**Hand-over after the visit: singing bird box**

The customer supplies jewellers, museum shops and clock shops from a catalogue. They want a singing bird box: a small silver-looking table box whose lid opens by itself, and in which a little bird appears, sings and hides again. Their buyers give it as a present and keep it for decades. They expect to sell 200 a year.

What they need:

- **Size.** At most 135 x 75 x 62 mm closed, with everything that sticks out, and 100 mm high when open. It goes in a glass shelf cabinet.
- **Mass.** At most 600 g, so that it can be passed from hand to hand.
- **Bird.** At least 24 mm long. It turns, beats its wings and moves its beak with the notes. The works must not show while it performs.
- **Performance.** 9 to 13 s, with at least 7 s of song. The notes must slide like a real bird's. The pace may not sag as the box runs down.
- **Power.** Wound by hand, with no battery. One winding gives at least six performances.
- **Start.** One short movement of the hand starts a whole performance: at most 8 mm and 10 N. Visitors tug at such things, so it must take 50 N.
- **End.** The bird goes away and the lid shuts without help and without a slam.
- **Surroundings.** Dry rooms, much handling, polishing with a cloth.
- **Repair.** A clockmaker must be able to reach and clean the works without damage to the case.
- **Cost.** They sell it on at about 2,800 euros. Our works cost should stay under 900 euros, and no tooling may need thousands of boxes to pay back.

Nothing outside has to fit the box. Processes and suppliers are open.

**Design reasoning**

## What one performance costs in energy

A performance is one event of about 11 s, repeated at least six times per winding. I make it one turn of a spring barrel. Bellows, train and cams should then take about 70 N mm at the barrel, with peaks near 95; both are estimates to be tested.

A strip 8 x 0.3 mm stressed to 1,800 MPa gives 1,800 x 8 x 0.3² / 6 = 216 N mm. I expect 120 after seven turns. With a tenth lost between the coils, 194 falls to 108 N mm, so the last play has only 13 N mm over the peaks.

A fusee would level this torque, but it needs a chain and a cone beside the barrel. A governor is cheaper and smaller, so the going barrel stays.

## Fitting the works under a 62 mm lid

The case is 99 x 61 mm outside. The great wheel is 38.9 mm across. Stood on edge it would not fit the 33.5 mm between base plate and grille, so the barrel lies flat between two brass plates 13.6 mm apart.

The song cams could have their own arbor. But the bellows take 26 of the 97.4 mm inside, and two circles of 39 mm do not fit the rest. As the barrel turns once a play, it carries the cams itself: two round its foot for air and pitch, two on its top for turning the bird and ending the play.

The main, start and turn levers run above the upper plate, and the bird folds down over them. It tips about 74° about an axis at 42 mm height, through a gate in a gilt grille. A hinged flap closes the gate while it sings. The piercings in both would still give glimpses of the works, so black silk gauze is glued under them.

## From 5 to 2,700 turns a minute

The stages are 96:10, 80:10 and 64:10. That is 1:76.8 to the bellows crank, or 7 turns a second, and 1:492 to the fan, or about 2,700 rpm. Ten leaves would be undercut, so pinions are shifted by +0.4 module and wheels by -0.4. Brass wheels run on hardened O1 pinions in plain oiled holes.

A fan alone would let the pace follow the spring. Two sprung weights therefore rub in a cup. Of steel, on 0.25 mm springs, they would bite from about 2,400 rpm, and plays would slow from 10.3 to 11.6 s as the box runs down. So they are tungsten alloy, 17.5 / 7.85 = 2.23 times as heavy, on 0.32 mm springs, which are (0.32 / 0.25)⁴ = 2.68 times as stiff. They bite from 2,400 x √(2.68 / 2.23), or about 2,600 rpm, and the same friction then takes about half the rise in speed. I expect plays of 10.4 to 11.0 s. The springs can be bent through windows to set the pace.

## Sliding notes from one whistle

A comb or a row of pipes gives fixed notes. One whistle of 5 mm bore with a piston gives slides. The pitch cam's 1.8 mm lift becomes 7 mm of piston travel, for an estimated 4.5 to 9.5 kHz.

The whistle needs about 15 cm³/s. The crank's 2 mm throw, at 33 mm from the pump's hinge, swings the board through 7°. A board of 35 x 23 mm then sweeps 1.7 cm³ a stroke: 12 cm³/s with one chamber, 24 with two. So the board pumps both ways. After losses I expect about 20 cm³/s. A sprung reservoir evens the flow, and a silk thread opens its spill valve when it is full.

The boards are maple, the pleats thin skin stiffened with card. Gluing them is handwork, which 200 boxes allow.

## One pull up, one slow way down

A main lever holds lid, bird and flap down. If the barrel had to raise it against the closing spring, that would add about 23 N mm over 44° of its turn. On a peak of 95 this is 118 N mm, more than a nearly spent spring gives. So the hand does it. A ball pulls 5 mm, a start lever lifts the main lever 1.4° past a latch, and light springs open the lid, raise the bird and shut the flap.

The closing spring pulls 6.1 N at 15.8 mm, or 96 N mm. At the 19.5 mm start arm that is 5 N, and the return spring adds 0.9 N.

At the end a pin trips the latch, and the end cam lets the lever down at the governor's pace. Only the last 3° are a free drop. About 59 N mm remain there, of which the lid's spring asks some 17.

The other movements need little:

- **Lid:** 7 g at 18.7 mm is 1.3 N mm; its spring gives about 3 when shut.
- **Bird lift:** 3 g at 19 mm is 0.6 N mm; its spring gives about 0.8 upright and 2.2 folded.
- **Bird turn:** the rack spring's 0.15 to 0.68 N acts at 2.4 mm, which gives 0.35 to 1.6 N mm against light pivot friction.

The rack lies parallel to the lift axis, so folding does not turn the bird. One push rod through the hollow stem works beak, wings and tail.

## A silver case without silver's price

Solid silver would put roughly 250 g of bullion into case and feet, too much of a 900 euro budget. The case is nickel silver under silver plate. The wall is a bent strip of 0.8 mm, the cover is drawn over simple tools, and the beaded bezel is cast in brass from wax. The mass limit leaves room for feet turned solid, at 14 g each.

Flat levers, plates and cam blanks are cut by laser, which needs no dies. Holes that matter are reamed afterwards. Studs, pipes and arbors are turned. Wheels and pinions are hobbed. Ratchet, click and latch are hard spring steel, because they carry load on small edges. The beak is printed in resin.

Mainspring, screws, dowels, tungsten weights, silk gauze, glass eyes and dyed feathers are bought. There is no wiring.

## Building it, and getting back in

Pillars and lugs go on the base plate; barrel, train, song levers, wind chest and bellows follow. The upper plate closes the train, then come levers, bird carrier and flap. The flap gets its gauze after it is soldered to its arm, since silk would scorch. The movement is screwed into the case before start rod and grille go on. Bezel, hinge block and spring block are soldered up with the cover and plated with it; lid and spring are fitted cold. The bird goes on last, with shellac, which lets go when warmed.

For repair, four screws free the cover. Crank and brake drum are held by grub screws, so they come off before the upper plate.

## Check against the brief

- **Closed size:** met. 114.6 x 66.9 x 54.9 mm over feet and ball; 119.6 mm long with the ball pulled.
- **Open height:** met, 86.5 mm.
- **Mass:** to be tested; estimated at 430 to 490 g.
- **Bird:** met, 28 mm over the tail's barbs, with all its movements. Hidden works: missed in part; grille, flap and gauze cover them, but the stem's slot, 4.2 mm wide, and the 0.3 mm gap round the flap still give glimpses. The gauze's effect on the sound, and the view through the slot, have to be tried. Before release the flap's gauze must lap the gap, and a slit silk curtain must close the slot.
- **Performance:** to be tested. I expect 10.4 to 11.0 s, so the pace may still sag by about an eighteenth as the spring runs down: a steady pace is missed. Whether so little passes is a question for the buyer; if not, the torque must be levelled, as with a fusee. The song, with its rests, spans 273° of the turn, at least 7.8 s.
- **Sliding notes:** to be tested.
- **Power:** wound by key without a battery, met. Six plays: to be tested; seven expected.
- **Start:** 5 mm, met. About 6 N before friction, to be tested. That any short pull starts a whole play is missed: a very quick flick may not hold.
- **50 N tug:** met by calculation for a single pull, straight or sideways; missed upward. In a straight pull the collar stops on its guide. The rod's 1.44 mm thread neck sees 31 MPa, and the guide's first screw carries 50 x 8.2 / 7.3 = 56 N. Sideways the rod has play in the wall's hole, so with the ball pulled out, 50 N bends it at the guide, 23.5 mm away. That would put about 2,050 MPa into a rod of 1.8 mm. At 2.5 mm it is 2,050 x (1.8 / 2.5)³ = 765 MPa in tempered 42CrMo4, which yields at about 900. The neck at the ball, 3.6 mm from the ball's middle, sees 50 x 3.6 / 0.293 = 614 MPa. The rod presses on the guide's edge with 50 x 27.5 / 4 = 344 N, which the 1.7 mm of brass round it bears at about 110 MPa. Two 1.2 mm dowels keep the guide from turning on its screws; the front one takes 50 x 40.5 / 15 = 135 N, or 119 MPa in shear. If the ball is forced upward, the first screw carries at most 50 x 42 / 11.2 = 188 N, about 150 MPa. But at that screw's hole the guide's 2.4 mm floor sees 50 x 30.8 / (4.3 x 2.4² / 6) = 373 MPa if the wall gives no help, and the brass yields at about 310. The floor must become thicker, with longer screws. For repeated tugs the neck's sharp corner needs a radius, and its fatigue has to be worked out.
- **Folding away and quiet close:** to be tested.
- **Repair:** met: four screws free the cover, and four more the movement, once ball and start rod are unscrewed.
- **Surroundings:** to be tested; polishing slowly wears the silver plate, whose thickness has yet to be set. That the works last for decades isn't shown; pivots, skins and springs need an endurance run.
- **Cost:** not costed, so the 900 euro limit stays open until parts, plating and hours of handwork are priced. Tooling is limited to simple press tools, wax patterns and jigs.

I accept some weak spots. The torque margin on the seventh play is thin. The latch can drop in only about 0.13 s after a pull has freed the barrel, because the tungsten weights give the fan's arbor some 1.7 times the inertia that steel ones would. So a very quick flick may not hold. That one I cannot leave: the latch's toe must be shortened until the trip pin leaves it before the barrel stops. The latch is then shut when the ball is pulled, and the end pin has to push its nose aside on the way up. How short the toe must be, and what nose and spring let the pin past without a hitch, has to be worked out. The fan passes a lug at 0.57 mm. The cover may be refitted only with the main lever latched and the stem up, or the lid's tail lands on the wrong side of its finger.

I have not yet drawn the shorter toe, the lapping gauze, the curtain, the guide's thicker floor with its longer screws, or the neck's radius in the model that follows, and I hold back its release until they are in.

design.py (build123d, millimetres) builds the pieces and their assembly, and ends with product, the parts list, where each made piece names the folder of its shop programs. Its other words: bodies: what moves as one, the first standing still; joins: how the copies of a body hold; joints: a tree, each at 0 in the pose drawn; stops: copies that meet at the end of a range; loops: pins that close a linkage; couples: gears, screws, belts and cables; followers: pushed along until they touch; springs: their two ends; cables: drawn only; order: each copy with the way it comes from, and how far; show: about six seconds of the product at work; along: threaded on before the wire is fixed; beside: lies by the product; slings: cloth or cord fast to two bodies; bends: pressed aside as the other moves; yearly: how many are made in a year; spec: the ratings, loads, sizes and flows of such a product; turn: leaves its place by turning; drives: what moves each axis. Part 1 of 4:

FILE: design.py
"""Singing bird box: a silver case on ball feet, with a going-barrel movement, bellows, whistle and bird.

x runs from the front to the lid's hinge, y from the start ball to the bellows. It stands in mid-song.
"""

import math
from functools import cache

from build123d import *


def polar(radius, angle, centre=(0, 0)):
    return centre[0] + radius * math.cos(math.radians(angle)), centre[1] + radius * math.sin(math.radians(angle))


def bearing(start, end):
    return math.degrees(math.atan2(end[1] - start[1], end[0] - start[0]))


def turned(point, angle, about=(0, 0)):
    return polar(math.dist(point, about), bearing(about, point) + angle, about)


def meet(a, from_a, b, from_b, side):
    """The point at these distances from a and b, left (1) or right (-1) of the line from a to b."""
    span = math.dist(a, b)
    return polar(from_a, bearing(a, b) + side * math.degrees(math.acos((span**2 + from_a**2 - from_b**2) / (2 * span * from_a))), a)


def seen_from(origin, point):
    return point[0] - origin[0], point[1] - origin[1]


def sin(angle):
    return math.sin(math.radians(angle))


def cos(angle):
    return math.cos(math.radians(angle))


def tan(angle):
    return math.tan(math.radians(angle))


# Fits, on the diameter
RUN, PRESS, SOLDER = 0.04, 0.025, 0.04
PIN_PRESS, WIRE_PRESS = 0.01, 0.02  # a hole is reamed this much under an m6 dowel or a pin finer than 1, or under a turned stud or thicker wire
TUBE_PRESS, SLIP = 0.03, 0.02  # in the whistle; on a ground pivot
SHAKE, LEAD = 0.05, 0.15  # end play of a lever, each side; the lead-in of a bearing

CASE_W, CASE_L, CASE_R, SHEET = 61, 99, 8, 0.8
WALL_Z, WALL_H, WALL_SEAM = 15, 27, 2  # the soldered seam lies 2 from a corner at the bellows' end
BASE_Z, BASE_INSET = WALL_Z - SHEET, 0.3
COVER_Z, TOP_Z, SHOULDER_R = WALL_Z + WALL_H + 0.2, 51, 7.9
COVER_SCREW_Z = 43.8
FOOT_D, FOOT_X, FOOT_Y, FOOT_SPIGOT = 14.5, 26.2, 43.8, 2  # a spigot locates each in the base
FEET = [(a * FOOT_X, b * FOOT_Y) for a in (-1, 1) for b in (-1, 1)]
KEY_HOLE, CASE_SCREWS = 6, [(-19, 36), (19, 36), (19, -32), (-23, -30)]

# Bezel, lid and hinge; ovals are half axes in x and y
OPENING, BEZEL, BEZEL_SPIGOT, BEZEL_RIM = (17.7, 22.7), (21.7, 26.8), (20.6, 25.7), (19.1, 24.4)
BEAD_LINE, BEAD_R, BEADS = (20.9, 26), 0.7, 78
LEDGE_H, RIM_H, RIM_ROUND, BEZEL_PLAY = 0.6, 1, 0.3, 0.08
LID, LID_DOME, LID_T, LID_OPEN = (18.2, 23.8), 2.7, 0.6, 70
HINGE_X, HINGE_Z, HINGE_L, HINGE_PIN, HINGE_PIN_L, KNUCKLE_R = 18.7, TOP_Z + LEDGE_H, 6, 0.8, 5, 0.8
PIN_CHANNEL = HINGE_L + 2 * HINGE_PIN_L + 0.6  # along it the pin goes in after plating, and is drifted out
LID_CHORD, LUG_T, LUG_REACH, LUG_NECK = 1.1, 3, 4.8, 0.85  # the lug is silver-soldered to the lid
TAIL_SHUT, TAIL_FRONT, TAIL_BACK, TAIL_L = 45, 0.3, 0.7, 5  # the lid's tail, from plumb and from the pin
TAIL_OPEN = TAIL_SHUT - LID_OPEN
HINGE_FRONT, HINGE_BACK, HINGE_SEAT, HINGE_DEEP = 2.1, KNUCKLE_R, -0.95, 1.7
LID_SPRING_D, LID_SPRING_L, LID_SPRING_FOOT, LID_SPRING_Z, SPRING_BLOCK = 0.7, 38, 6, HINGE_Z - 2.2, (4, 3)
TAIL_SEAT, TAIL_SEAT_D, TAIL_FOOT = 4.1, 0.9, (3, 3.5)  # the spring lies in a half-round seat in the tail's foot
LID_SPRING_X, LID_SEAT_Z = polar(TAIL_BACK + LID_SPRING_D / 2, TAIL_OPEN, polar(TAIL_SEAT, TAIL_OPEN - 90, (HINGE_X, HINGE_Z)))

# Start ball and rod
START_X, START_Z, BALL_Y, BALL_D, START_ROD_D, START_HOLE = -24.6, 40, -59.5, 8, 2.5, 3
BALL_FLAT, START_THREAD = 3.6, 2.4
START_PULL, COLLAR_D, COLLAR_L, COLLAR_GROOVE, COLLAR_CUP = 5, 6, 4, (2.7, 1.25), 3.5
GUIDE_Y, GUIDE_W, GUIDE_FLOOR, GUIDE_BACK, GUIDE_SCREWS = -39, 6, 2.4, 3, [(START_X, -33.7), (START_X, -28.8)]

# Frame of the movement
BASE_PLATE_T, DECK_T, PILLAR_H = 1.6, 1.6, 13.6
FLOOR = WALL_Z + BASE_PLATE_T
DECK_Z = FLOOR + PILLAR_H
DECK = DECK_Z + DECK_T
PLATE_W, PLATE_L, PLATE_R = 58.6, 96.6, 7
PLATE_WINDOWS = [((0, 28.5), 50, 9), ((0, 39.5), 30, 7), ((18, -10), 14, 32), ((-11.5, 3), 22, 20), ((12, -37), 8, 16)]
PILLARS, PILLAR_D, PILLAR_FOOT, PILLAR_NECK = [(-21.5, -43.5), (22, -43), (24.5, 10.5), (-24.7, 16.5)], 4, 2.5, 3
PILLAR_TAP = 5
LUG_W, LUG_THICK, LUG_BEVEL, LUG_TOP, LUG_PLAY = 6, 2, 40, 44.55, 0.15
LUG_X, LUG_Y = (size / 2 - SHEET - LUG_PLAY - LUG_THICK / 2 for size in (CASE_W, CASE_L))
LUGS = [((LUG_X, 0), 0), ((0, -LUG_Y), -90), ((-LUG_X, 0), 180), ((0, LUG_Y), 90)]
POST, NOTCH_R = 4, 0.7

# Train: module, teeth of the wheel and leaves of the pinion that it drives
GREAT, SECOND, THIRD = (0.4, 96, 10), (0.3, 80, 10), (0.3, 64, 10)
SHIFT, BACKLASH = 0.4, 0.03
BARREL_AT = (5, -5)
SECOND_AT = polar(GREAT[0] * sum(GREAT[1:]) / 2, 239, BARREL_AT)
CRANK_AT = polar(SECOND[0] * sum(SECOND[1:]) / 2, 253, SECOND_AT)
FAN_AT = polar(THIRD[0] * sum(THIRD[1:]) / 2, -8, CRANK_AT)
PIVOT, CRANK_PIVOT, ARBOR_SHAKE, WHEEL_BORE, WHEEL_T = 1.2, 1.5, 0.1, 2, 0.8
SECOND_WHEEL_Z, THIRD_WHEEL_Z, FAN_Z = 0.3, 2.2, 3.6  # above the base plate
SECOND_PINION, CRANK_PINION, FAN_PINION = (9.2, 11.5), (0.2, THIRD_WHEEL_Z), (1.8, FAN_Z)
FAN_R, FAN_ROOT, FAN_H, FAN_T, FAN_WEB, FAN_BEND = 7.8, 2.6, 3.7, 0.5, 3, 0.5
# Brake drum and crank are held by grub screws, and come off before the upper plate does
DRUM_D, DRUM_HEAD, DRUM_BORE, DRUM_Z, DRUM_H, TYRE_D, TYRE_T = 3.6, 5, 1.1, DECK + 0.6, 4.6, 6, 2
CRANK_BORE, CRANK_SEAT, CRANK_STEM, CRANK_THROW, CRANK_D, CRANK_T, CRANK_Z, ROD_Z = 1.4, 4.5, 4.4, 2, 7.5, 4, DECK + 0.4, 44.6
GRUB_D, GRUB_L, DRUM_GRUB_Z, CRANK_GRUB_Z = 1.2, 2, (TYRE_T + DRUM_H) / 2, CRANK_SEAT / 2

# Governor. From 2,600 rpm two sprung weights rub in a cup, which holds a play between 10.4 and 11.0 s; bending their
# springs, through windows in the upper plate and the cup, sets the speed. They are drawn at rest, and their swing is no joint
CUP_BORE, CUP_WALL, CUP_H, CUP_DROP, CUP_SPIGOT, LIGHT_SHAFT, GOVERNOR_SEAT = 15.6, 0.8, 5, 0.5, 4, 1.95, 1.7
CUP_WINDOWS, WINDOW_D, WINDOW_R, WINDOW_FROM, WINDOW_ARC = 6, 3.4, 5.2, -75, 60
WEIGHT_D, WEIGHT_H, WEIGHT_GAP, WEIGHT_Z, GOVERNOR_HUB, GOVERNOR_KNEE = 4, 3.6, 0.6, DECK_Z - CUP_DROP - 2.9, (4.4, 2), 7.4
WEIGHT_AT = polar((CUP_BORE - WEIGHT_D) / 2 - WEIGHT_GAP, 85)

# Spring motor. Wound, the strip stands at 1,800 MPa and gives 216 N mm, and 120 after seven plays; coil friction takes
# a tenth. Bellows, train and cams take about 70, with peaks of 95
BARREL_Z, BARREL_D, BARREL_BORE, BARREL_H, GREAT_T, HUB_D = FLOOR + 1.4, 33.8, 30.6, 9.7, 1.5, 7
CAP_D, CAP_T, BARREL_TOP_T, BARREL_TURN = 31.1, 0.7, 0.8, bearing(BARREL_AT, SECOND_AT)
MAINSPRING_W, MAINSPRING_T, MAINSPRING_L, MAINSPRING_COILS, EYE_HOLE = 8, 0.3, 1700, 30, 2.4
HOOK_D, HOOK_SHANK, HOOK_NECK, HOOK_HEAD = 1.2, 1.5, (1.6, 0.45), (2.3, 0.3)
HOOK_Z, INNER_HOOK, OUTER_HOOK = CAP_T + 0.1 + MAINSPRING_W / 2, -40, 10
CORE_D, LOWER_PIVOT, CAP_JOURNAL, HUB_JOURNAL, UPPER_PIVOT = 6.5, 4.4, 5.5, 4.5, 3.5
WIND_SQUARE, WIND_Z, RATCHET_SQUARE, ARBOR_TOP, CROSS_PIN = 3, 10.5, 2.4, DECK + 2.6, 0.8
RATCHET_R, RATCHET_ROOT, RATCHET_TEETH, CLICK_ANGLE = 4.2, 3.55, 16, 270
CLICK_AT, CLICK_SPRING_AT = (-2, -9), (12.6, -12)
KEY_L, KEY_D, KEY_GRIP, KEY_SQUARE, BOW_T = 7, 5.5, 3.6, WIND_SQUARE + 0.1, 1.5

# Cams. Times are degrees of the barrel's turn; one turn is one play of 11 s
CAM_T, TURN_CAM_T, AIR_SEAT, PITCH_SEAT, AIR_Z, PITCH_Z = 1, 1.2, 32.6, 33, FLOOR + 1.7, FLOOR + 3.3
SONG_R, AIR_LIFT, PITCH_LIFT, AIR_RAMP, NOSE_R = 19.4, 0.7, 1.8, 3.2, 0.4
SONG = [  # each note's start and end, and its pitch at both, from 0 (4.5 kHz) to 1 (9.5 kHz)
    (-134, -124, 0.1, 0.6), (-114, -104, 0.1, 0.6), (-94, -82, 0.2, 1), (-72, -71, 0.8, 0.8), (-62, -61, 0.9, 0.9),
    (-52, -51, 0.7, 0.7), (-42, -41, 0.8, 0.8), (-32, -16, 0.6, 0), (-5, 5, 0.5, 0.5), (14, 15, 0.7, 0.7),
    (24, 25, 0.5, 0.5), (34, 35, 0.7, 0.7), (44, 45, 0.5, 0.5), (55, 69, 1, 0.2), (79, 80, 0.3, 0.3),
    (89, 90, 0.3, 0.3), (99, 100, 0.3, 0.3), (110, 120, 0.3, 0.9), (129, 139, 0.9, 0.2)]
PITCH_NOW = 0.5
BIRD_TURN, TURN_NOW = 45, -6  # seen from above, from the way it lies when folded
# The trip pin frees the latch, and the end cam lets lid and bird down at the governor's pace. Only the last 3 degrees of the main
# lever are a free drop, so that it is home before the brake bites. The rim lies clear under the latched pin
END_R, END_CLEAR, TRIP, TRIP_R, LET_DOWN, DROP, DROP_FROM, NOTCH, RISEN = 16, 0.2, 134, 14.15, 142, 168, 9.2, (166, 178), 222
DANCE = [(RISEN - 360, 0), (-101, 45), (-35, -45), (-4, TURN_NOW), (4, TURN_NOW), (42, 45), (106, -45), (LET_DOWN, 0), (RISEN, 0)]
STEADY_AT, STEADY_D, CAM_PIN, SONG_PIN_AT, SONG_PIN_L, TRIP_PIN_L = polar(5, BARREL_TURN), 0.8, 1.2, polar(17.5, 283), 9.2, 2.2
PIN_HOLE = CAM_PIN - PIN_PRESS
FOLLOWER_SEAT, FOLLOWER_HEAD, FOLLOWER_BOSS, FOLLOWER_CLEAR = 2, 2.8, 1.9, 0.25  # the two pins that read the cams on top of the barrel

# Levers
LEVER_T, STUD_D, PIPE_SEAT, PIPE_D, SEAT_L, HUB_R = 1, 2.4, 3.4, 4.2, 1.3, 2.7
SHORT_PIPE, LONG_PIPE, SLEEVE_BORE, HEAD_T = 2.95, 5.9, 1.65, 0.5
PIVOT_SLEEVE, SHORT_SLEEVE, LONG_SLEEVE = (screw - DECK_T for screw in (3, 5, 8))  # each leaves one diameter of thread
LEVER_Z = DECK + SHAKE + SEAT_L - LEVER_T
SONG_AT, NOSE_ARM = (-16.6, -12.7), 8.5
MAIN_AT, MAIN_SWING, END_ARM, START_ARM = (-3, -30), 12, 23, 19.5
# The ball lifts the main lever past its latch. The cam's floor lies past the shut lid, so that the closing spring presses the lid down
MAIN_OVER, MAIN_SPARE = 1.4, 1.2
START_SWING = 2 * math.degrees(math.asin(START_PULL / 2 / START_ARM))
START_PIPE_D, START_PIPE_SEAT, START_HUB_R, START_LEVER_Z = 6, 5.2, 3.6, LEVER_Z + 3
END_PIN_AT = meet(MAIN_AT, END_ARM, BARREL_AT, END_R + CAM_PIN / 2, 1)
END_PIN_UP, END_PIN_DOWN = (turned(END_PIN_AT, swing, MAIN_AT) for swing in (MAIN_OVER, -MAIN_SWING - MAIN_SPARE))
START_PIN_AT = polar(START_ARM, 180 - START_SWING / 2, MAIN_AT)
COLLAR_Y = START_PIN_AT[1] - COLLAR_L / 2
FINGER_D, FINGER_BEND, COLLET_SEAT, COLLET_D, COLLET_L = 1.2, 1.8, 2.2, 3.2, 4  # bending a finger sets where lid or bird comes home
LIFT_FINGER_AT, LIFT_FINGER_Z, LIFT_FINGER_TIP = (-16, -12.5), 44.7, -5
LID_FINGER_AT, LID_FINGER_Z, LID_FINGER_TIP = (13.85, -7.6), HINGE_Z - 3.5, 6.5
FLAP_EDGE, FLAP_DWELL = 20.6, [polar(38.85, angle, MAIN_AT) for angle in (52.7, 55)]  # the arm's end is an arc, on which the open flap dwells
MAIN_HOOK_AT, MAIN_ANCHOR_AT, HOOK_Z_MAIN = (10.5, -21.5), (26, -39.5), LEVER_Z + LEVER_T + 1.6
BRAKE_AT, BRAKE_D, BRAKE_BITE = (2.4, -26.5), 0.6, 0.3  # about 1 N mm on the leather tyre, against 0.4 from a wound spring
TURN_AT, TURN_ARM, TURN_PIN_R, BLADE_X, BLADE_Z, BLADE_BEND = (6, 11.5), 15.5, 9, (-17, -9), 39.8, 0.8
TURN_PIN_AT = meet(TURN_AT, TURN_ARM, BARREL_AT, TURN_PIN_R, 1)
BELL_X, BELL_Z, BELL_PIN, BELL_KNOB, BELL_PAD = -22.4, 34.5, 1.2, 0.8, 36.4
AIR_SPRING_AT = (-21.6, -17.9)

# Latch. It hangs under the upper plate and holds the end pin from the pull to the end of the song; the pin's load passes
# through its pivot. Its own x runs from the pivot along the pin's fall
LATCH_ARM, LATCH_LINE, LATCH_Z = 7, bearing(MAIN_AT, END_PIN_AT) - 90, DECK_Z - SHAKE - LEVER_T
LATCH_AT = polar(-LATCH_ARM, LATCH_LINE, END_PIN_AT)
LATCH_CATCH, LATCH_TIP, LATCH_BACK, LATCH_TAIL, LATCH_R = 0.45, (9.5, -1), (5.5, -1.6), (-4.8, -1.2), 0.9
LATCH_OPEN, TOE_ARC, TOE_W = 15, 21.5, 1.2

# Wind chest, song valve and whistle
AIR_Y, VALVE_Z, WHISTLE_Z = 18.7, 20.4, 26.3
CHEST_W, CHEST_STEPS = 7, [(0, 23), (8.5, 30), (20.5, 34)]  # where each step begins, and its height
CHEST_BACK, SEAT_X, RISER_X, SOCKET_X, PORT_X, PORT_D = 26.5, 14.5, 12.3, 10.5, 23.5, 2.2
CHAMBER_D, PASSAGE_D, RISER_D, CHEST_PLUG_L = 4, 2.4, 2, 1.5
CHEST_SCREWS, BELLOWS_SCREW_Z, WASHER = [(2.5, AIR_Y - 1.8), (7.5, AIR_Y + 1.8)], (23.7, 27.9), (1.7, 4, 0.3)  # screws and port lie on the gasket's centre line
AIR_ROD_D, VALVE_ROD_L, PISTON_ROD_L, BUTTON_D, BUTTON_T = 1.2, 24, 18, 4.4, 1.2
ROD_HOLE = AIR_ROD_D - WIRE_PRESS
VALVE_OPEN, PAD_T, VALVE_D, VALVE_L = 1.9, 0.5, 3.2, 1.5
VALVE_BACK = SEAT_X + VALVE_OPEN + PAD_T + VALVE_L
WHISTLE_D, WHISTLE_BORE, WHISTLE_L, PLUG_L, PLUG_HEAD_D, PLUG_HEAD, WINDWAY = 6, 5, 17, 3.5, 5.4, 0.4, 0.3  # shellac holds the whistle in the chest, and lets go when warmed
MOUTH_W, MOUTH_L, CUT_UP, LIP_ANGLE, PISTON_L, WHISTLE_CAP_T = 2.4, 1, 0.8, 20, 3.2, 0.8  # the plug stands into the mouth, which sets the cut-up
PISTON_IN, PISTON_TRAVEL = 2.1, 7
PISTON_X = SOCKET_X - PLUG_L - PISTON_IN - PISTON_TRAVEL * (1 - PITCH_NOW)
PITCH_PIN_AT = (PISTON_X - PISTON_ROD_L - CAM_PIN / 2, AIR_Y)

# Bellows. They give about 20 cm3/s at 1 kPa, and the whistle takes 15. Chambers and flap valves are zephyr skin.
# Card is pasted on the pleats, which keeps them from blowing out, and on the glued faces; the creases are bare. The tucks at the corners are left out
BELLOWS_Z, BELLOWS_H, SKIN, GASKET_T, GASKET_FREE = FLOOR + 1, 23, 0.05, 0.3, 0.4
BELLOWS_MID = BELLOWS_Z + BELLOWS_H / 2
FIXED_Y, FIXED_T, PUMP_T, MIDDLE_T, RESERVOIR_T = AIR_Y + CHEST_W / 2 + GASKET_T, 2.5, 3, 4, 2
PUMP_L, PUMP_WEDGE, HOOD_LOW, HOOD_RIM = 35, 6.5, 1.2, 1
CARD_T, CARD_SHARE = 0.2, 0.75
PUMP_PLEAT, RESERVOIR_PLEAT = 0.65, 0.45  # depth over height as drawn: the pump's far wall holds 8.3 of skin, and opens to 7.3
PUMP_ROOT = (11, FIXED_Y + FIXED_T)  # on the fixed board, under the hinge
PUMP_AT = polar(HOOD_LOW + PUMP_T / 2, 90 - PUMP_WEDGE, PUMP_ROOT)
MIDDLE_ROOT = polar(HOOD_LOW + PUMP_T / 2, 90 - PUMP_WEDGE, PUMP_AT)
MIDDLE_TURN, MIDDLE_BACK, BLOCK_T = -2 * PUMP_WEDGE, 8.5, 3.2
HINGE_SKIN, HINGE_SPAN, HINGE_KERF = 0.5, 1, 2.5  # the pump's hinge is glued into a kerf on each side, and bends between them
BLOCK_FACE = HINGE_SPAN / 2 / cos(PUMP_WEDGE)  # from a chamber's root to the back block
RESERVOIR_L, RESERVOIR_WEDGE = PUMP_L + MIDDLE_BACK, 9
RESERVOIR_ROOT = polar(MIDDLE_T, 90 + MIDDLE_TURN, polar(-PUMP_L, MIDDLE_TURN, MIDDLE_ROOT))
RESERVOIR_AT = polar(HOOD_LOW, 90 + MIDDLE_TURN + RESERVOIR_WEDGE, RESERVOIR_ROOT)
INLET, OUTLET, SPILL, DUCT_X, RETURN_X, VALVE_HOLE, FLUE_D = 26, 9, 17.5, 16.2, 17.5, 2.4, 1.6  # the first three from the hinge
POCKET, POCKET_DEEP, FLAP_SKIN = (4.6, 7), 0.9, (3.6, 5.5, SKIN)
POST_ARM, ROD_POST_SHANK, ROD_POST_TAP, ROD_BOW = 33, 1.6, 2.2, -24.6
ROD_POST_AT = polar(-POST_ARM, -PUMP_WEDGE, PUMP_AT)
CRANK_NOW = bearing(CRANK_AT, ROD_POST_AT) + 90
CRANK_PIN_AT = polar(CRANK_THROW, CRANK_NOW, CRANK_AT)
LEAF_T, LEAF_W, LEAF_BEND, LEAF_ROOT, LEAF_REACH, LEAF_FREE = 0.1, 4, 2, 3.3, 41, 30

# Bird carrier and its bridge, from the lift axis
STEM_X, LIFT_Z, BIRD_FOLD = -13.4, 42, 76
FOLD_PAD, FOLD_PAD_Y = 3, -4.4
CARRIER_HALF, CARRIER_TOP, CARRIER_Y, PADDLE_FACE, PADDLE_TOP, PADDLE_Y = 2, 3, (-7, 4.4), 1.2, 4.6, -2.3
EAR_Y, HEEL_L, HEEL_Z, TRUNNION, SPRING_ARM, SHORT_ARM = 3, 7.4, (-1, 1.4), 1.5, 4.3, 2.4
LIFT_LEGS, FLAP_LEGS = (90, 183), (175, 270)  # bearings in x and z of a torsion spring's moving and fixed leg
BIRD_PINION, PINION_T, RACK_D, RACK_END, RACK_HEAD, RACK_GAPS = (0.3, 16), 1.8, 2, -6.3, 1.2, 7
PINION_R = BIRD_PINION[0] * BIRD_PINION[1] / 2
RACK_X, RACK_Z = PINION_R + RACK_D / 2 - BIRD_PINION[0], -CARRIER_HALF - SHAKE - PINION_T / 2
RACK_NOW = PINION_R * math.radians(TURN_NOW)
BRIDGE_X, CHEEK_Y, CHEEK_T, CHEEK_R, BRIDGE_SCREW_Y = (-24.6, -20.2), 7.05, 1.5, 1.5, 10.6
STEM_JOURNAL, STEM_SEAT, STEM_BORE, PUSH_ROD_D, PUSH_HEAD, PUSH_STROKE = 2.4, 2, 0.8, 0.6, (1, 0.4), 0.5

# Grille and flap
GRILLE, GRILLE_Z, GRILLE_T = (17.3, 22.3), 50.1, 0.8
GRILLE_POSTS, GRILLE_POST_D, GRILLE_SINK = [(-2, 19.5), (2, -19.5)], 3, 2.1
FLAP_X, FLAP_Z, FLAP_Y, FLAP_GAP, FLAP_TENON = 24.6, 45, -4.1, 0.3, 0.5
STEM_SLOT = 4.2
GAUZE_T, GAUZE_EDGE = 0.1, 0.4  # black silk under grille and flap; the grille's keeps this far from what moves
GATE = [  # the opening through which the bird rises
    (-7.6, -2.4), (-5.4, -2.8), (-2.2, -16.6), (1.6, -16.6), (2, -12), (4.6, -6), (6.5, 0.9), (8.3, 3.1),
    (11.5, 4.4), (13.6, 8.4), (10, 14.4), (5.6, 13.4), (3, 11), (-2.5, 8.6), (-4.6, 6), (-7.6, 5.8)]
LEAF_POINTS = [((0.3, 0), (0.8, 0.34), (0.95, 0.75), (0.48, 0.64)), ((0.32, 0), (0.77, 0.4), (0.95, 1.2), (0.62, 0.84))]  # share of the whorl's radius, and of a leaf's step
GRILLE_WHORLS = [
    (-6.2, 15, 4), (6.5, -14.7, 4), (-7.8, -13.4, 4), (-11.2, 7.9, 3.8), (3.2, 17.1, 3.7), (11.5, -0.2, 3.7), (11.5, -8, 3.5), (-12, -6.4, 3.5),
    (-3.2, -18.9, 2), (-0.5, 12.3, 1.7), (14.3, 4.9, 1.4), (5.9, -8.6, 1.5), (-5.3, 8.9, 1.5), (-6.6, -7.5, 1.4), (8.8, 16.3, 1.3), (6.9, -5.1, 1.3),
    (-15, 3.9, 1.1), (-7.2, -4.4, 1.1), (-11.6, 13.3, 1), (14.8, -4.2, 0.9), (11.9, -13.1, 0.9), (-12.9, -11.5, 0.8)]
FLAP_WHORLS = [
    (7.8, 9.1, 3.6), (1.1, 5.1, 3.6), (-0.4, -8.4, 2.6), (-4, 0.6, 2.6), (2.8, -0.8, 1.9), (-0.5, -13, 1.4), (-0.6, -1.9, 1), (6.2, 4.2, 0.9),
    (-3.1, -4.3, 0.9)]

# Bird: x toward the beak, z from the belly. Its feathers are glued on one by one over a painted ground, and drawn as one coat a side
BELLY_Z, BIRD_YAW, STEM_D, SHELL_T = 54, 90 + TURN_NOW, 3, 0.4
BIRD_ROWS = [  # a point on the back, one on the belly, and half the width between them
    ((-9.8, 4.8), (-9.5, 2.3), 1.6), ((-6, 5.8), (-5.3, 1.2), 2.5), ((-2.5, 6.9), (-1, 0.4), 3.1), ((0.6, 8.3), (3.8, 0.7), 3.4),
    ((2.9, 9.8), (7.7, 3), 3.2), ((4.4, 11.2), (9.6, 6.8), 2.6), ((5.4, 12.3), (10, 10), 2.2)]
HEAD_AT, HEAD_R, HEAD_LEAN, RUMP_X = (8.2, 12.6), 2.1, 70, -9
BEAK_AT, BEAK_OPEN, BEAK_TIP, GAPE_Z, GAPE, EYE_AT, EYE_D = (8.9, 11.1), 34, 13, 11.85, (9.8, 13.3, 0.85), (8.5, 13.2), 1
WING_AT, WING_Z, WING_SPREAD, WING_ARM_T, WING_SLOT = (3.7, 2.4), 6.4, 14, 0.5, (2.1, 5.3)
WING_CROWN, WING_CUP, WING_SWEEP = (-0.5, 4.35, 5.4), 5.5, 45  # its outermost point when shut, and its two radii
WING_OUTLINE = [(-6.2, 5.7), (-3.4, 7), (0, 7.9), (3.2, 7.9), (4.7, 6.4), (4, 4.4), (1.8, 3.2), (-0.6, 3)]
WING_FEATHERS, WING_PIPE_D, WING_PIPE_L = 4, 1, 1.8
WING_WINDOW = [WING_AT[0] + side * (WING_PIPE_D / 2 + 0.1) for side in (-1, 1)], (WING_Z + WING_ARM_T / 2 - WING_PIPE_L - 0.1, WING_Z)
COAT, GLUE, VANE_L, VANE_W, BARB_D, BARB_L, FLIGHT_L, FLIGHT_W = 0.15, 0.01, 0.7, 1.4, 0.12, 1.1, 5, 1.3
TAIL_AT, TAIL_FLICK, TAIL_TIP, TAIL_FEATHERS, TAIL_FAN, TAIL_RISE = (-8, 3.5), 5, -14, 5, 0.5, 0.3
TAIL_QUILL = [(0, 0.6, 1.15), (0.45, 0.7, 1), (0.85, 0.55, 0.6), (1, 0.3, 0.3)]  # share of its length, half width, half thickness
ROCKER_AT, ROCKER_T, ROCKER_STEP, BEAK_ARM, KNOB_R = (-4.6, 3.6), 1, 4.15, 2.45, 0.4
FRAME_T, FRAME_Y, BIRD_PIN, BIRD_BEARING, SOCKET_D, SOCKET_Z = 0.4, ROCKER_T / 2 + SHAKE, 0.5, 0.52, 2.8, (-0.7, 1.6)
PUSH_TOP = SOCKET_Z[1] + PUSH_HEAD[1] + PUSH_STROKE
FORK_LINE = bearing(BEAK_AT, ROCKER_AT)
KNOB_AT = polar(BEAK_ARM, FORK_LINE - BEAK_OPEN / 2, BEAK_AT)
HAIR_D, HAIR_START, HAIR_ROOT, HAIR_TIP = 0.1, (3.25, 1.98), (2.85, 1.75), (-5.9, 1.97, 4.25)
CLAW_SPLAY, CLAW_Z, EYE_Y, WING_PIN_Z = 35, -0.45, 1.85, 2.2

# Coil springs: wire, outside, active coils, free length, fitted length, ends
COILS = {
    "start": (0.2, 3.2, 5, 10.5, COLLAR_Y - GUIDE_Y - POST / 2, "closed"),
    "closing": (0.4, 3, 22, 13.2, math.dist(MAIN_HOOK_AT, MAIN_ANCHOR_AT) - CAM_PIN, "hooks"),
    "rack": (0.2, 2.6, 8, 8.8, TURN_AT[1] + RACK_NOW - RACK_HEAD - CARRIER_Y[1], "closed"),
    "valve": (0.15, 2.5, 10, 10.8, CHEST_BACK - CHEST_PLUG_L - VALVE_BACK, "closed"),
    "piston": (0.15, 2.5, 12, 14, SOCKET_X - WHISTLE_L - WHISTLE_CAP_T - (PISTON_X - PISTON_ROD_L + BUTTON_T), "closed"),
}

# Slotted screws by thread: pitch; cheese head across and high (DIN 84); countersunk head across (DIN 963)
SCREW = {1.2: (0.25, 2.3, 0.8, 2.3), 1.6: (0.35, 3, 1, 3), 2: (0.4, 3.8, 1.3, 3.8)}


# ---------------------------------------------------------------- features

LOW = (Align.CENTER, Align.CENTER, Align.MIN)
CUT = Mode.SUBTRACT


def rod(d, z0, z1, *places, mode=Mode.ADD):
    with Locations(*[(*p, z0) for p in places or [(0, 0)]]):
        Cylinder(d / 2, z1 - z0, align=LOW, mode=mode)


def bore(d, z0, z1, *places):
    rod(d, z0, z1, *places, mode=CUT)


def block(xs, ys, zs, mode=Mode.ADD):
    with Locations((min(xs), min(ys), min(zs))):
        Box(*(abs(b - a) for a, b in (xs, ys, zs)), align=Align.MIN, mode=mode)


def hole(d, at, along, depth, point=False, sink=0):
    """A hole from a point along a direction, with a drill's point or a countersink."""
    with Locations(Plane(at, z_dir=along)):
        Cylinder(d / 2, depth, align=LOW, mode=CUT)
        if sink:
            Cone(sink / 2, d / 2, (sink - d) / 2, align=LOW, mode=CUT)
        if point:
            with Locations((0, 0, depth)):
                Cone(d / 2, 0, d / 2 * tan(31), align=LOW, mode=CUT)


def tapped(d, at, along, depth):
    """A blind thread, drilled two pitches deeper."""
    pitch = SCREW[d][0]
    hole(d, at, along, depth)
    hole(d - pitch, at, along, depth + 2 * pitch, point=True)


def lead_in(part, size, *ends):
    """Chamfers the outer edge at each of these heights."""
    for z in ends:
        chamfer(part.edges().filter_by(GeomType.CIRCLE).filter_by_position(Axis.Z, z - 1e-4, z + 1e-4).sort_by(SortBy.RADIUS)[-1], size)


def bearings(z, way, depth, *holes):
    """Holes (diameter, place) through a plate, with a lead-in on the face from which they start."""
    for d, at in holes:
        hole(d, (*at, z), (0, 0, way), depth, sink=d + 2 * LEAD)


def dots(d, *places, mode=CUT):
    with Locations(*places or [(0, 0)]):
        Circle(d / 2, mode=mode)


def shape(*points, mode=Mode.ADD):
    area = sum(a[0] * b[1] - a[1] * b[0] for a, b in zip(points, points[1:] + points[:1]))
    Polygon(*(points if area > 0 else points[::-1]), align=None, mode=mode)


def web(*nodes, origin=(0, 0), mode=Mode.ADD):
    """An arm through round nodes (point, radius), its edges tangent to each."""
    nodes = [(seen_from(origin, p), r) for p, r in nodes]
    for (a, ra), (b, rb) in zip(nodes, nodes[1:]):
        line, side = bearing(a, b), math.degrees(math.acos((ra - rb) / math.dist(a, b)))
        corners = [polar(ra, line - side, a), polar(rb, line - side, b), polar(rb, line + side, b), polar(ra, line + side, a)]
        add(Face(Wire([Edge.make_line(*corners[:2]), Edge.make_three_point_arc(corners[1], polar(rb, line, b), corners[2]),
                       Edge.make_line(*corners[2:]), Edge.make_three_point_arc(corners[3], polar(-ra, line, a), corners[0])])), mode=mode)


def side_plane(y):
    """A sketch plane in x and z, from which an extrusion runs toward -y."""
    return Plane.XZ.offset(-y)


def gear_outline(module, teeth, shift=0.0):
    """Involute teeth of 20 degrees, one of them on +x."""
    pitch = module * teeth / 2
    base, root, tip = pitch * cos(20), pitch + module * (shift - 1.25), pitch + module * (shift + 1)

    def half(r):
        press = math.acos(min(base / r, 1))
        return math.degrees((math.pi / 2 + 2 * shift * tan(20) - BACKLASH / module) / teeth + tan(20) - math.radians(20) - math.tan(press) + press)

    low, edges = max(base, root), []
    flank = [low, (low + tip) / 2, tip]
    for k in range(teeth):
        mid = 360 * k / teeth
        up, down = [polar(r, mid - half(r)) for r in flank], [polar(r, mid + half(r)) for r in flank[::-1]]
        gap = [polar(root, mid + a) for a in (half(low), 180 / teeth, 360 / teeth - half(low))]
        edges += [Edge.make_three_point_arc(*up), Edge.make_three_point_arc(up[2], polar(tip, mid), down[0]), Edge.make_three_point_arc(*down), Edge.make_three_point_arc(*gap)]
        if low > root:
            edges += [Edge.make_line(polar(root, mid - half(low)), up[0]), Edge.make_line(down[2], gap[0])]
    return Face(Wire(edges))


def teeth(module, count, shift, z0, z1):
    extrude(Pos(0, 0, z0) * gear_outline(module, count, shift), amount=z1 - z0, dir=(0, 0, 1))


def cam_outline(knots, follower):
    """A cam through (time, radius), read at the follower's bearing: dwells and long ramps are arcs, short ramps are lines, hollows are rounded."""
    knots = [*knots, (knots[0][0] + 360, knots[0][1])][::-1]
    with BuildSketch() as cam:
        with BuildLine():
            for (t0, r0), (t1, r1) in zip(knots, knots[1:]):
                if abs(r0 - r1) < 1e-6 or t0 - t1 > 20:
                    ThreePointArc(polar(r0, follower - t0), polar((r0 + r1) / 2, follower - (t0 + t1) / 2), polar(r1, follower - t1))
                else:
                    Line(polar(r0, follower - t0), polar(r1, follower - t1))
        make_face()
        slopes = [math.atan2(r1 - r0, t0 - t1) for (t0, r0), (t1, r1) in zip(knots, knots[1:])]
        hollows = [Vector(polar(r, follower - t)) for (t, r), before, after in zip(knots, slopes[-1:] + slopes, slopes) if after - before > 0.1]
        fillet([v for v in cam.vertices() if any((Vector(v) - p).length < 1e-4 for p in hollows)], 0.55)
    return cam.sketch


def bent_wire(d, start, heading, toward, moves):
    """Wire led as the bender does it: ("FEED", length), ("TURN", angle), ("BEND", angle, radius, free). A coil, with a pitch as well, shows as a ring."""
    at, heading, toward, runs, rings = Vector(start), Vector(heading).normalized(), Vector(toward).normalized(), [[]], []
    for word, amount, *rest in moves:
        normal = heading.cross(toward)
        if word == "FEED":
            runs[-1].append(Edge.make_line(at, at := at + heading * amount))
        elif word == "TURN":
            toward = toward * cos(amount) + normal * sin(amount)
        elif word == "BEND":
            centre = at + toward * rest[0]
            middle, end = (centre + (heading * sin(a) - toward * cos(a)) * rest[0] for a in (amount / 2, amount))
            if len(rest) > 2:
                rise = rest[2] * amount / 360
                plane = Plane(centre - normal * math.copysign(0.55 * d, rise), z_dir=normal * rise)
                rings.append(Solid.make_cylinder(rest[0] + 0.55 * d, abs(rise) + 1.1 * d, plane) - Solid.make_cylinder(rest[0] - 0.55 * d, abs(rise) + 1.1 * d, plane))
                runs.append([])
                end += normal * rise
            else:
                runs[-1].append(Edge.make_three_point_arc(at, middle, end))
            at, heading, toward = end, heading * cos(amount) + toward * sin(amount), toward * cos(amount) - heading * sin(amount)
    with BuildPart() as wire:
        for run in runs:
            sweep(Face(Wire.make_circle(d / 2, Plane(run[0] @ 0, z_dir=run[0] % 0))), path=Wire(run))
        for ring in rings:
            add(ring)
    return wire.part


def upright(d, height, reach, bend):
    """A wire that rises from its hole and turns along +x."""
    return d, (0, 0, 0), (0, 0, 1), (1, 0, 0), [("FEED", height - bend), ("BEND", 90, bend, 0), ("FEED", reach - bend)]


def legs_of(points):
    start, knee, tip = map(Vector, points)
    return knee - start, tip - knee


def elbow(d, points, bend, free=0):
    """A wire through three points, with a foot along +x that is soldered down, and an arm that springs in the plane of its bend."""
    foot, arm = legs_of(points)
    angle = foot.get_angle(arm)
    return d, (0, 0, 0), (1, 0, 0), (0, 1, 0), [("FEED", foot.length - bend * tan(angle / 2)), ("BEND", angle, bend, free), ("FEED", arm.length - bend * tan(angle / 2))]


def stepped(d, foot, rise, reach, bend, free):
    """A foot that is soldered down, a step up, and an arm along +x from above the origin, which springs toward +y."""
    return d, (0, foot + 4 * bend, 0), (0, -1, 0), (0, 0, 1), [
        ("FEED", foot), ("BEND", 90, bend, 0), ("FEED", rise - 2 * bend), ("TURN", 180), ("BEND", 90, bend, 0), ("FEED", bend), ("TURN", 90), ("BEND", 90, bend, free), ("FEED", reach - bend)]


def torsion(d, radius, coils, pitch, free, arms, legs):
    """A torsion spring about z, with a hook at the end of each leg; the first is on +x. The sign of the pitch is its hand."""
    hand, bend, hook = math.copysign(1, pitch), 2 * d, 0.8
    leans, runs = [math.degrees(math.asin(radius / arm)) for arm in arms], [math.sqrt(arm**2 - radius**2) - bend for arm in arms]
    return d, (arms[0], 0, -hook - bend), (0, 0, 1), (*polar(1, 180 - hand * leans[0]), 0), [
        ("FEED", hook), ("BEND", 90, bend, 0), ("FEED", runs[0]), ("TURN", 90 * hand), ("BEND", 360 * coils + 180 + sum(leans) + hand * (legs[0] - legs[1]), radius, free, pitch),
        ("FEED", runs[1]), ("TURN", 90 * hand), ("BEND", 90, bend, 0), ("FEED", hook)]


def leaning(anchor, centre, radius, side):
    """The bearing and length of a straight wire from its anchor to where it touches a circle."""
    span = math.dist(anchor, centre)
    return bearing(anchor, centre) + side * math.degrees(math.asin(radius / span)), math.sqrt(span**2 - radius**2)


def nose_at(radius):
    return meet(SONG_AT, NOSE_ARM, BARREL_AT, radius + NOSE_R, -1)


def knee_of(nose):
    return polar(3, bearing(BARREL_AT, nose), nose)


def on_latch(x, y):
    return polar(y, LATCH_LINE + 90, polar(x, LATCH_LINE, LATCH_AT))


def turn_lever_angle(yaw):
    """The turn lever's swing that pushes the rack to this turn of the bird."""
    return math.degrees(math.atan(-PINION_R * math.radians(yaw) / (TURN_AT[0] - STEM_X - RACK_X)))


AIR_NOSE, PITCH_NOSE = nose_at(SONG_R), nose_at(SONG_R - PITCH_LIFT * (1 - PITCH_NOW))
CLICK_TIP = polar(RATCHET_ROOT + 0.25, CLICK_ANGLE - 2.8, BARREL_AT)
CLICK_BACK = (CLICK_TIP[0] - 2, CLICK_TIP[1] - 1.7)
CLICK_SPRING = leaning(CLICK_SPRING_AT, CLICK_BACK, 0.9 + 0.15, 1)
AIR_SPRING = leaning(AIR_SPRING_AT, knee_of(AIR_NOSE), 1 + 0.15, -1)
LATCH_SPRING_AT, BANKING_AT = on_latch(-9, -4.8), on_latch(*polar(LATCH_R + CAM_PIN / 2, 255, LATCH_TAIL))
LATCH_SPRING = leaning(LATCH_SPRING_AT, on_latch(*LATCH_BACK), LATCH_R + 0.15, -1)
TRIP_PIN_AT = polar(TRIP_R, bearing(BARREL_AT, END_PIN_AT) - TRIP)
BRAKE = leaning(BRAKE_AT, turned(FAN_AT, MAIN_SWING, MAIN_AT), (TYRE_D + BRAKE_D) / 2 - BRAKE_BITE, 1)
BRAKE_Z, HAIR_Z = LEVER_Z + LEVER_T + BRAKE_D / 2, WING_Z - (WING_ARM_T + HAIR_D) / 2
ELBOWS = {  # the end of the foot, the knee and the tip
    "brake": [(*polar(7, bearing(BRAKE_AT, MAIN_HOOK_AT), BRAKE_AT), BRAKE_Z), (*BRAKE_AT, BRAKE_Z), (*polar(BRAKE[1] + 1.5, BRAKE[0], BRAKE_AT), BRAKE_Z)],
    "click spring": [(*polar(5.5, 133, CLICK_SPRING_AT), DECK + 0.15), (*CLICK_SPRING_AT, DECK + 0.15), (*polar(CLICK_SPRING[1] + 1, CLICK_SPRING[0], CLICK_SPRING_AT), DECK + SHAKE + LEVER_T / 2)],
    "latch spring": [(*polar(6, 100, LATCH_SPRING_AT), DECK_Z - 0.15), (*LATCH_SPRING_AT, DECK_Z - 0.15), (*polar(LATCH_SPRING[1] + 1, LATCH_SPRING[0], LATCH_SPRING_AT), LATCH_Z + LEVER_T / 2)],
    "governor spring": [(1.2, 0, 0), (GOVERNOR_KNEE, 0, 0), (*polar(0.6, bearing((GOVERNOR_KNEE, 0), WEIGHT_AT), WEIGHT_AT), 0)],
    "hair spring": [(*HAIR_START, HAIR_Z), (*HAIR_ROOT, HAIR_Z), HAIR_TIP],
}
WIRES = {
    "lift finger": upright(FINGER_D, LIFT_FINGER_Z - LEVER_Z, LIFT_FINGER_TIP - LIFT_FINGER_AT[1], FINGER_BEND),
    "lid finger": upright(FINGER_D, LID_FINGER_Z - LEVER_Z, LID_FINGER_TIP - LID_FINGER_AT[1], FINGER_BEND),
    "brake": elbow(BRAKE_D, ELBOWS["brake"], 1),
    "click spring": elbow(0.3, ELBOWS["click spring"], 0.6, 5),
    "latch spring": elbow(0.3, ELBOWS["latch spring"], 0.6, 4),
    "governor spring": elbow(0.32, ELBOWS["governor spring"], 0.6),
    "hair spring": elbow(HAIR_D, ELBOWS["hair spring"], 0.5, 24),
    "air spring": stepped(0.3, 6, AIR_Z + LEVER_T / 2 - FLOOR - 0.15, AIR_SPRING[1] + 1, 0.6, 9),
    "lid spring": (LID_SPRING_D, (-LID_SPRING_FOOT, 0, 0), (1, 0, 0), (0, -1, 0), [("FEED", LID_SPRING_FOOT - 1.5), ("BEND", 90, 1.5, 5), ("FEED", LID_SPRING_L)]),
    "lift spring": torsion(0.25, 1.35, 4, 0.27, 45, (SHORT_ARM, SPRING_ARM), LIFT_LEGS),
    "flap spring": torsion(0.3, 2.45, 5, -0.53, 60, (SPRING_ARM, SPRING_ARM), FLAP_LEGS),
    "claw": (0.4, (0, 0, 0), (cos(12), 0, sin(12)), (sin(12), 0, -cos(12)), [("FEED", 3), ("BEND", 85, 0.9, 0), ("FEED", 0.8)]),
}


# ---------------------------------------------------------------- case


def make_wall():
    """One strip, bent round and soldered."""
    with BuildPart() as wall:
        with BuildSketch():
            RectangleRounded(CASE_W, CASE_L, CASE_R)
            RectangleRounded(CASE_W - 2 * SHEET, CASE_L - 2 * SHEET, CASE_R - SHEET, mode=CUT)
            with Locations((CASE_W / 2 - CASE_R - WALL_SEAM, CASE_L / 2)):
                Rectangle(SOLDER, 4 * SHEET, mode=CUT)
        extrude(amount=WALL_H)
        hole(START_HOLE, (START_X, -CASE_L / 2, START_Z - WALL_Z), (0, 1, 0), 3)
    return wall.part


def make_base():
    with BuildPart() as base:
        with BuildSketch():
            RectangleRounded(CASE_W - 2 * BASE_INSET, CASE_L - 2 * BASE_INSET, CASE_R - BASE_INSET)
            dots(KEY_HOLE, BARREL_AT)
            dots(2.4, *CASE_SCREWS)
            dots(FOOT_SPIGOT, *FEET)
        extrude(amount=SHEET)
    return base.part


def make_foot():
    flat = BASE_Z - FOOT_D / 2
    with BuildPart() as foot:
        Sphere(FOOT_D / 2)
        split(bisect_by=Plane.XY.offset(flat), keep=Keep.BOTTOM)
        rod(FOOT_SPIGOT - 0.15, flat, flat + SHEET - 0.1)
        lead_in(foot, LEAD, flat + SHEET - 0.1)
    return foot.part


def cushion(inset, below=0):
    with BuildPart() as body:
        with BuildSketch(Plane.XY.offset(-below)):
            RectangleRounded(CASE_W - 2 * inset, CASE_L - 2 * inset, CASE_R - inset)
        extrude(amount=TOP_Z - COVER_Z - inset + below)
        fillet(body.edges().group_by(Axis.Z)[-1], SHOULDER_R - inset)
    return body.part


def cover_opening():
    with BuildSketch() as opening:
        Ellipse(BEZEL_SPIGOT[0] + BEZEL_PLAY, BEZEL_SPIGOT[1] + BEZEL_PLAY)
        with Locations((HINGE_X, 0)):
            RectangleRounded(5.4, LUG_T + 0.6, 0.3)  # for the lid's tail
    return opening.sketch


COVER_SCREWS = [(polar(CASE_W / 2 if angle % 180 == 0 else CASE_L / 2, angle), angle) for _, angle in LUGS]


def make_cover():
    outside, inside, opening = cushion(0), cushion(SHEET, 1), cover_opening()
    with BuildPart() as cover:
        add(outside)
        add(inside, mode=CUT)
        extrude(opening, amount=TOP_Z - COVER_Z, mode=CUT)
        for at, angle in COVER_SCREWS:
            hole(1.3, (*at, COVER_SCREW_Z - COVER_Z), (*polar(-1, angle), 0), 2, sink=SCREW[1.2][3])
    return cover.part


def round_oval(oval, count):
    """Points at even steps round an oval."""
    fine = [(oval[0] * cos(k / 10), oval[1] * sin(k / 10)) for k in range(3601)]
    run = [0]
    for a, b in zip(fine, fine[1:]):
        run.append(run[-1] + math.dist(a, b))
    return [next(p for p, s in zip(fine, run) if s >= run[-1] * (k + 0.5) / count) for k in range(count)]


def make_bezel():
    with BuildPart() as bezel:
        with BuildSketch():
            Ellipse(*BEZEL)
        extrude(amount=RIM_H)
        fillet(bezel.edges().group_by(Axis.Z)[-1], RIM_ROUND)
        with BuildSketch():
            Ellipse(*BEZEL_SPIGOT)
        extrude(amount=-SHEET)
        with BuildSketch(Plane.XY.offset(LEDGE_H)):
            Ellipse(*BEZEL_RIM)
        extrude(amount=RIM_H, mode=CUT)
        with BuildSketch():
            Ellipse(*OPENING)
            with Locations((HINGE_X + HINGE_BACK + SOLDER - 2, 0)):
                Rectangle(4, HINGE_L + 0.25)
            with Locations((HINGE_X, 0)):
                Rectangle(3.5, LUG_T + 0.4)
        extrude(amount=2, both=True, mode=CUT)
        block((0, HINGE_X + HINGE_PIN / 2 + 0.1), (-PIN_CHANNEL / 2, PIN_CHANNEL / 2), (LEDGE_H - HINGE_PIN / 2 - 0.1, RIM_H), CUT)
        with Locations(*[(x, y, RIM_H - 0.1) for x, y in round_oval(BEAD_LINE, BEADS)]):
            Sphere(BEAD_R)
        block((HINGE_X, HINGE_X + 1.75), (-LUG_T / 2 - 0.2, LUG_T / 2 + 0.2), (-1, 2), CUT)
        block((HINGE_X, BEZEL[0]), (-LUG_T / 2 - 0.2, LUG_T / 2 + 0.2), (-1, 0), CUT)
    return bezel.part


DOME_R = (LID[0] ** 2 + LID_DOME**2) / (2 * LID_DOME)


def dome_height(x):
    return math.sqrt(DOME_R**2 - x**2) - DOME_R + LID_DOME

def dome(lift, past):
    """What lies under the lid's inner face, raised by lift, out to past its rim."""
    reach = LID[0] + past
    with BuildPart() as solid:
        with BuildSketch(Plane.XZ):
            with BuildLine():
                RadiusArc((0, LID_DOME + lift), (reach, dome_height(reach) + lift), DOME_R)
                Polyline((reach, dome_height(reach) + lift), (reach, -6), (0, -6), (0, LID_DOME + lift))
            make_face()
        revolve(axis=Axis.Z)
        scale(by=(1, LID[1] / LID[0], 1), about=(0, 0, 0))
    return solid.part


def make_lid():
    outside, inside = dome(LID_T, 0), dome(0, 1)
    with BuildPart() as lid:
        add(outside)
        add(inside, mode=CUT)
        block((HINGE_X - LID_CHORD, 25), (-10, 10), (-2, 5), CUT)
    return lid.part


def on_tail(along, behind, lean=TAIL_SHUT):
    return along * sin(lean) + behind * cos(lean), behind * sin(lean) - along * cos(lean)


def make_lid_lug():
    """Soldered under the lid and against its edge; drawn shut, about the pin, in x and z."""
    seat = [(-d, dome_height(HINGE_X - d) - SOLDER) for d in (LID_CHORD, (LID_CHORD + LUG_REACH) / 2, LUG_REACH)]
    lip = TAIL_BACK + TAIL_SEAT_D / 2
    with BuildPart() as lug:
        with BuildSketch():
            shape((0, 0.75), (SOLDER - LID_CHORD, 0.75), (SOLDER - LID_CHORD, seat[0][1]), *seat[1:], (-LUG_REACH + 0.2, seat[2][1] - 0.7), (-1.4, -LUG_NECK), (0, -LUG_NECK))
            shape(on_tail(0, -TAIL_FRONT), on_tail(TAIL_L, -TAIL_FRONT), on_tail(TAIL_L, lip), on_tail(TAIL_FOOT[1], lip), on_tail(TAIL_FOOT[0], TAIL_BACK), on_tail(0, TAIL_BACK))
            dots(TAIL_SEAT_D, on_tail(TAIL_SEAT, lip))
            Circle(KNUCKLE_R + 0.1)
            dots(HINGE_PIN + 0.05)
        extrude(amount=LUG_T)
    return lug.part


LID_STOP = HINGE_DEEP * tan(TAIL_OPEN) - TAIL_FRONT / cos(TAIL_OPEN)


def make_hinge_block():
    """Two knuckles on a bar, which stops the lid's tail."""
    with BuildPart() as hinge:
        with BuildSketch(side_plane(HINGE_L / 2)):
            shape((-HINGE_FRONT, -HINGE_DEEP), (HINGE_BACK, -HINGE_DEEP), (HINGE_BACK, HINGE_SEAT), (-HINGE_FRONT, HINGE_SEAT))
            shape((-KNUCKLE_R, HINGE_SEAT), (KNUCKLE_R, HINGE_SEAT), (KNUCKLE_R, 0), (-KNUCKLE_R, 0))
            Circle(KNUCKLE_R)
            dots(HINGE_PIN - PIN_PRESS)
        extrude(amount=HINGE_L)
        block((LID_STOP, 2), (-LUG_T / 2 - SHAKE, LUG_T / 2 + SHAKE), (-2, 2), CUT)
        bore(1.1, -2, 2, *[(LID_STOP + 0.55, y) for y in (-LUG_T / 2, LUG_T / 2)])  # the cutter's corners
    return hinge.part


def make_spring_block():
    """Soldered under the cover; its grub screw takes the lid's spring after plating. z from the cover's underside."""
    length, square = SPRING_BLOCK
    wire = LID_SPRING_Z - TOP_Z + SHEET
    with BuildPart() as holder:
        block((0, length), (-square / 2, square / 2), (-square, 0))
        hole(LID_SPRING_D + 0.05, (0, 0, wire), (1, 0, 0), length)
        bore(GRUB_D, -square, 0, (length / 2, 0))
    return holder.part


def make_start_ball():
    with BuildPart() as ball:
        Sphere(BALL_D / 2)
        split(bisect_by=Plane.XY.offset(BALL_FLAT), keep=Keep.BOTTOM)
        tapped(2, (0, 0, BALL_FLAT), (0, 0, -1), START_THREAD + 0.8)
    return ball.part


START_ROD_L = COLLAR_Y - BALL_Y - BALL_FLAT


def thread_end(d, z, way, length):
    """A thread from a shoulder at z, with its relief."""
    pitch = SCREW[d][0]
    rod(d - 1.4 * pitch, *sorted((z, z + way * 1.5 * pitch)))
    rod(d, *sorted((z + way * 1.5 * pitch, z + way * length)))


def make_start_rod():
    with BuildPart() as start_rod:
        rod(START_ROD_D, 0, START_ROD_L)
        thread_end(2, 0, -1, START_THREAD)
        thread_end(2, START_ROD_L, 1, START_THREAD)
        lead_in(start_rod, 0.2, -START_THREAD, START_ROD_L + START_THREAD)
    return start_rod.part


COLLAR_SKIRT = COLLAR_Y - START_PULL - GUIDE_Y - POST / 2


def make_start_collar():
    """Its skirt houses the spring, and ends the pull against the guide."""
    with BuildPart() as collar:
        rod(COLLAR_D, -COLLAR_SKIRT, COLLAR_L)
        lead_in(collar, 0.15, -COLLAR_SKIRT, COLLAR_L)
        bore(COLLAR_D, (COLLAR_L - COLLAR_GROOVE[1]) / 2, (COLLAR_L + COLLAR_GROOVE[1]) / 2)
        rod(COLLAR_GROOVE[0], 0, COLLAR_L)
        bore(COLLAR_CUP, -COLLAR_SKIRT, 0)
        bore(2, 0, COLLAR_L)
    return collar.part


# ---------------------------------------------------------------- frame of the movement


def notch(at, angle, across, deep):
    """A seat at the plate's edge for a bar that is soldered in; its corners are relieved for the cutter."""
    with Locations(Location(at, angle)):
        with Locations((2, 0)):
            Rectangle(deep + 4 + SOLDER, across + SOLDER, mode=CUT)
        with Locations(*[(-deep / 2 + 0.45, side * (across / 2 - 0.45)) for side in (-1, 1)]):
            Circle(NOTCH_R, mode=CUT)


def make_base_plate():
    with BuildPart() as plate:
        with BuildSketch():
            RectangleRounded(PLATE_W, PLATE_L, PLATE_R)
            for at, angle in LUGS:
                notch(at, angle, LUG_W, LUG_THICK)
            for at, wide, long in PLATE_WINDOWS:
                with Locations(at):
                    RectangleRounded(wide, long, 3, mode=CUT)
            dots(2, *CASE_SCREWS)
            dots(1.6, SONG_AT)
        extrude(amount=BASE_PLATE_T)
        bearings(BASE_PLATE_T, -1, BASE_PLATE_T, (LOWER_PIVOT, BARREL_AT), *[(PIVOT, at) for at in (SECOND_AT, CRANK_AT, FAN_AT)], *[(PILLAR_FOOT, at) for at in PILLARS])
        for at in CHEST_SCREWS:
            hole(1.7, (*at, 0), (0, 0, 1), BASE_PLATE_T, sink=SCREW[1.6][3] + 0.2)
    return plate.part


BRIDGE_SCREWS = [(BELL_X, side * BRIDGE_SCREW_Y) for side in (-1, 1)]
GUIDE_PINS, GUIDE_PIN_L = [(START_X, GUIDE_Y), (START_X, COLLAR_Y + COLLAR_L + GUIDE_BACK / 2)], 4  # one under each post of the start guide
FLAP_POST_AT = (FLAP_X, FLAP_Y + LEVER_T / 2 - SEAT_L + LONG_PIPE + SHAKE + POST / 2)
TURN_SWING = turn_lever_angle(BIRD_TURN)


def make_upper_plate():
    left, right, end = -PLATE_W / 2, LUG_X - LUG_THICK / 2 - 0.3, -LUG_Y + LUG_THICK / 2 + 0.3
    with BuildPart() as plate:
        with BuildSketch() as outline:
            shape((left + 0.6, -42), (left + 5, end), (right - 2.5, end), (right + 1, -41), (right + 1, -8), (right, -5), (right, 14.8), (0.8, 14.8), (0.8, 22),
                  (-4.8, 22), (-4.8, 14.8), (-20.5, 14.8), (-22, 19.5), (-right, 19.5), (-right, -22), (left + 0.6, -26))
            fillet(outline.vertices(), 1.6)
            notch(FLAP_POST_AT, 0, POST, POST)
            web((END_PIN_UP, 1.6), (END_PIN_DOWN, 1.6), mode=CUT)
            web(*[(turned(TURN_PIN_AT, side * TURN_SWING, TURN_AT), 1.6) for side in (-1, 1)], mode=CUT)
            web(((BELL_X - 1, 0), 1), ((BELL_X + 0.8, 0), 1), mode=CUT)
            SlotArc(Edge.make_three_point_arc(*(polar(WINDOW_R, WINDOW_FROM + WINDOW_ARC * k / 2, FAN_AT) for k in range(3))), WINDOW_D, mode=CUT)
            dots(CUP_SPIGOT, FAN_AT)
            dots(PIN_HOLE, MAIN_ANCHOR_AT, BANKING_AT, *GUIDE_PINS)
            dots(2, *GRILLE_POSTS)
            dots(1.6, MAIN_AT, TURN_AT, CLICK_AT, LATCH_AT, *BRIDGE_SCREWS, *GUIDE_SCREWS)
        extrude(amount=DECK_T)
        bearings(0, 1, DECK_T, (UPPER_PIVOT, BARREL_AT), (PIVOT, SECOND_AT), (CRANK_PIVOT, CRANK_AT), *[(PILLAR_NECK, at) for at in PILLARS])
    return plate.part


def make_pillar():
    top = PILLAR_H + DECK_T - 0.3
    with BuildPart() as pillar:
        rod(PILLAR_FOOT + PRESS, -BASE_PLATE_T + 0.1, 0)
        rod(PILLAR_D, 0, PILLAR_H)
        rod(PILLAR_NECK - PRESS, PILLAR_H, top)
        lead_in(pillar, 0.2, -BASE_PLATE_T + 0.1, top)
        tapped(2, (0, 0, top), (0, 0, -1), PILLAR_TAP)
    return pillar.part
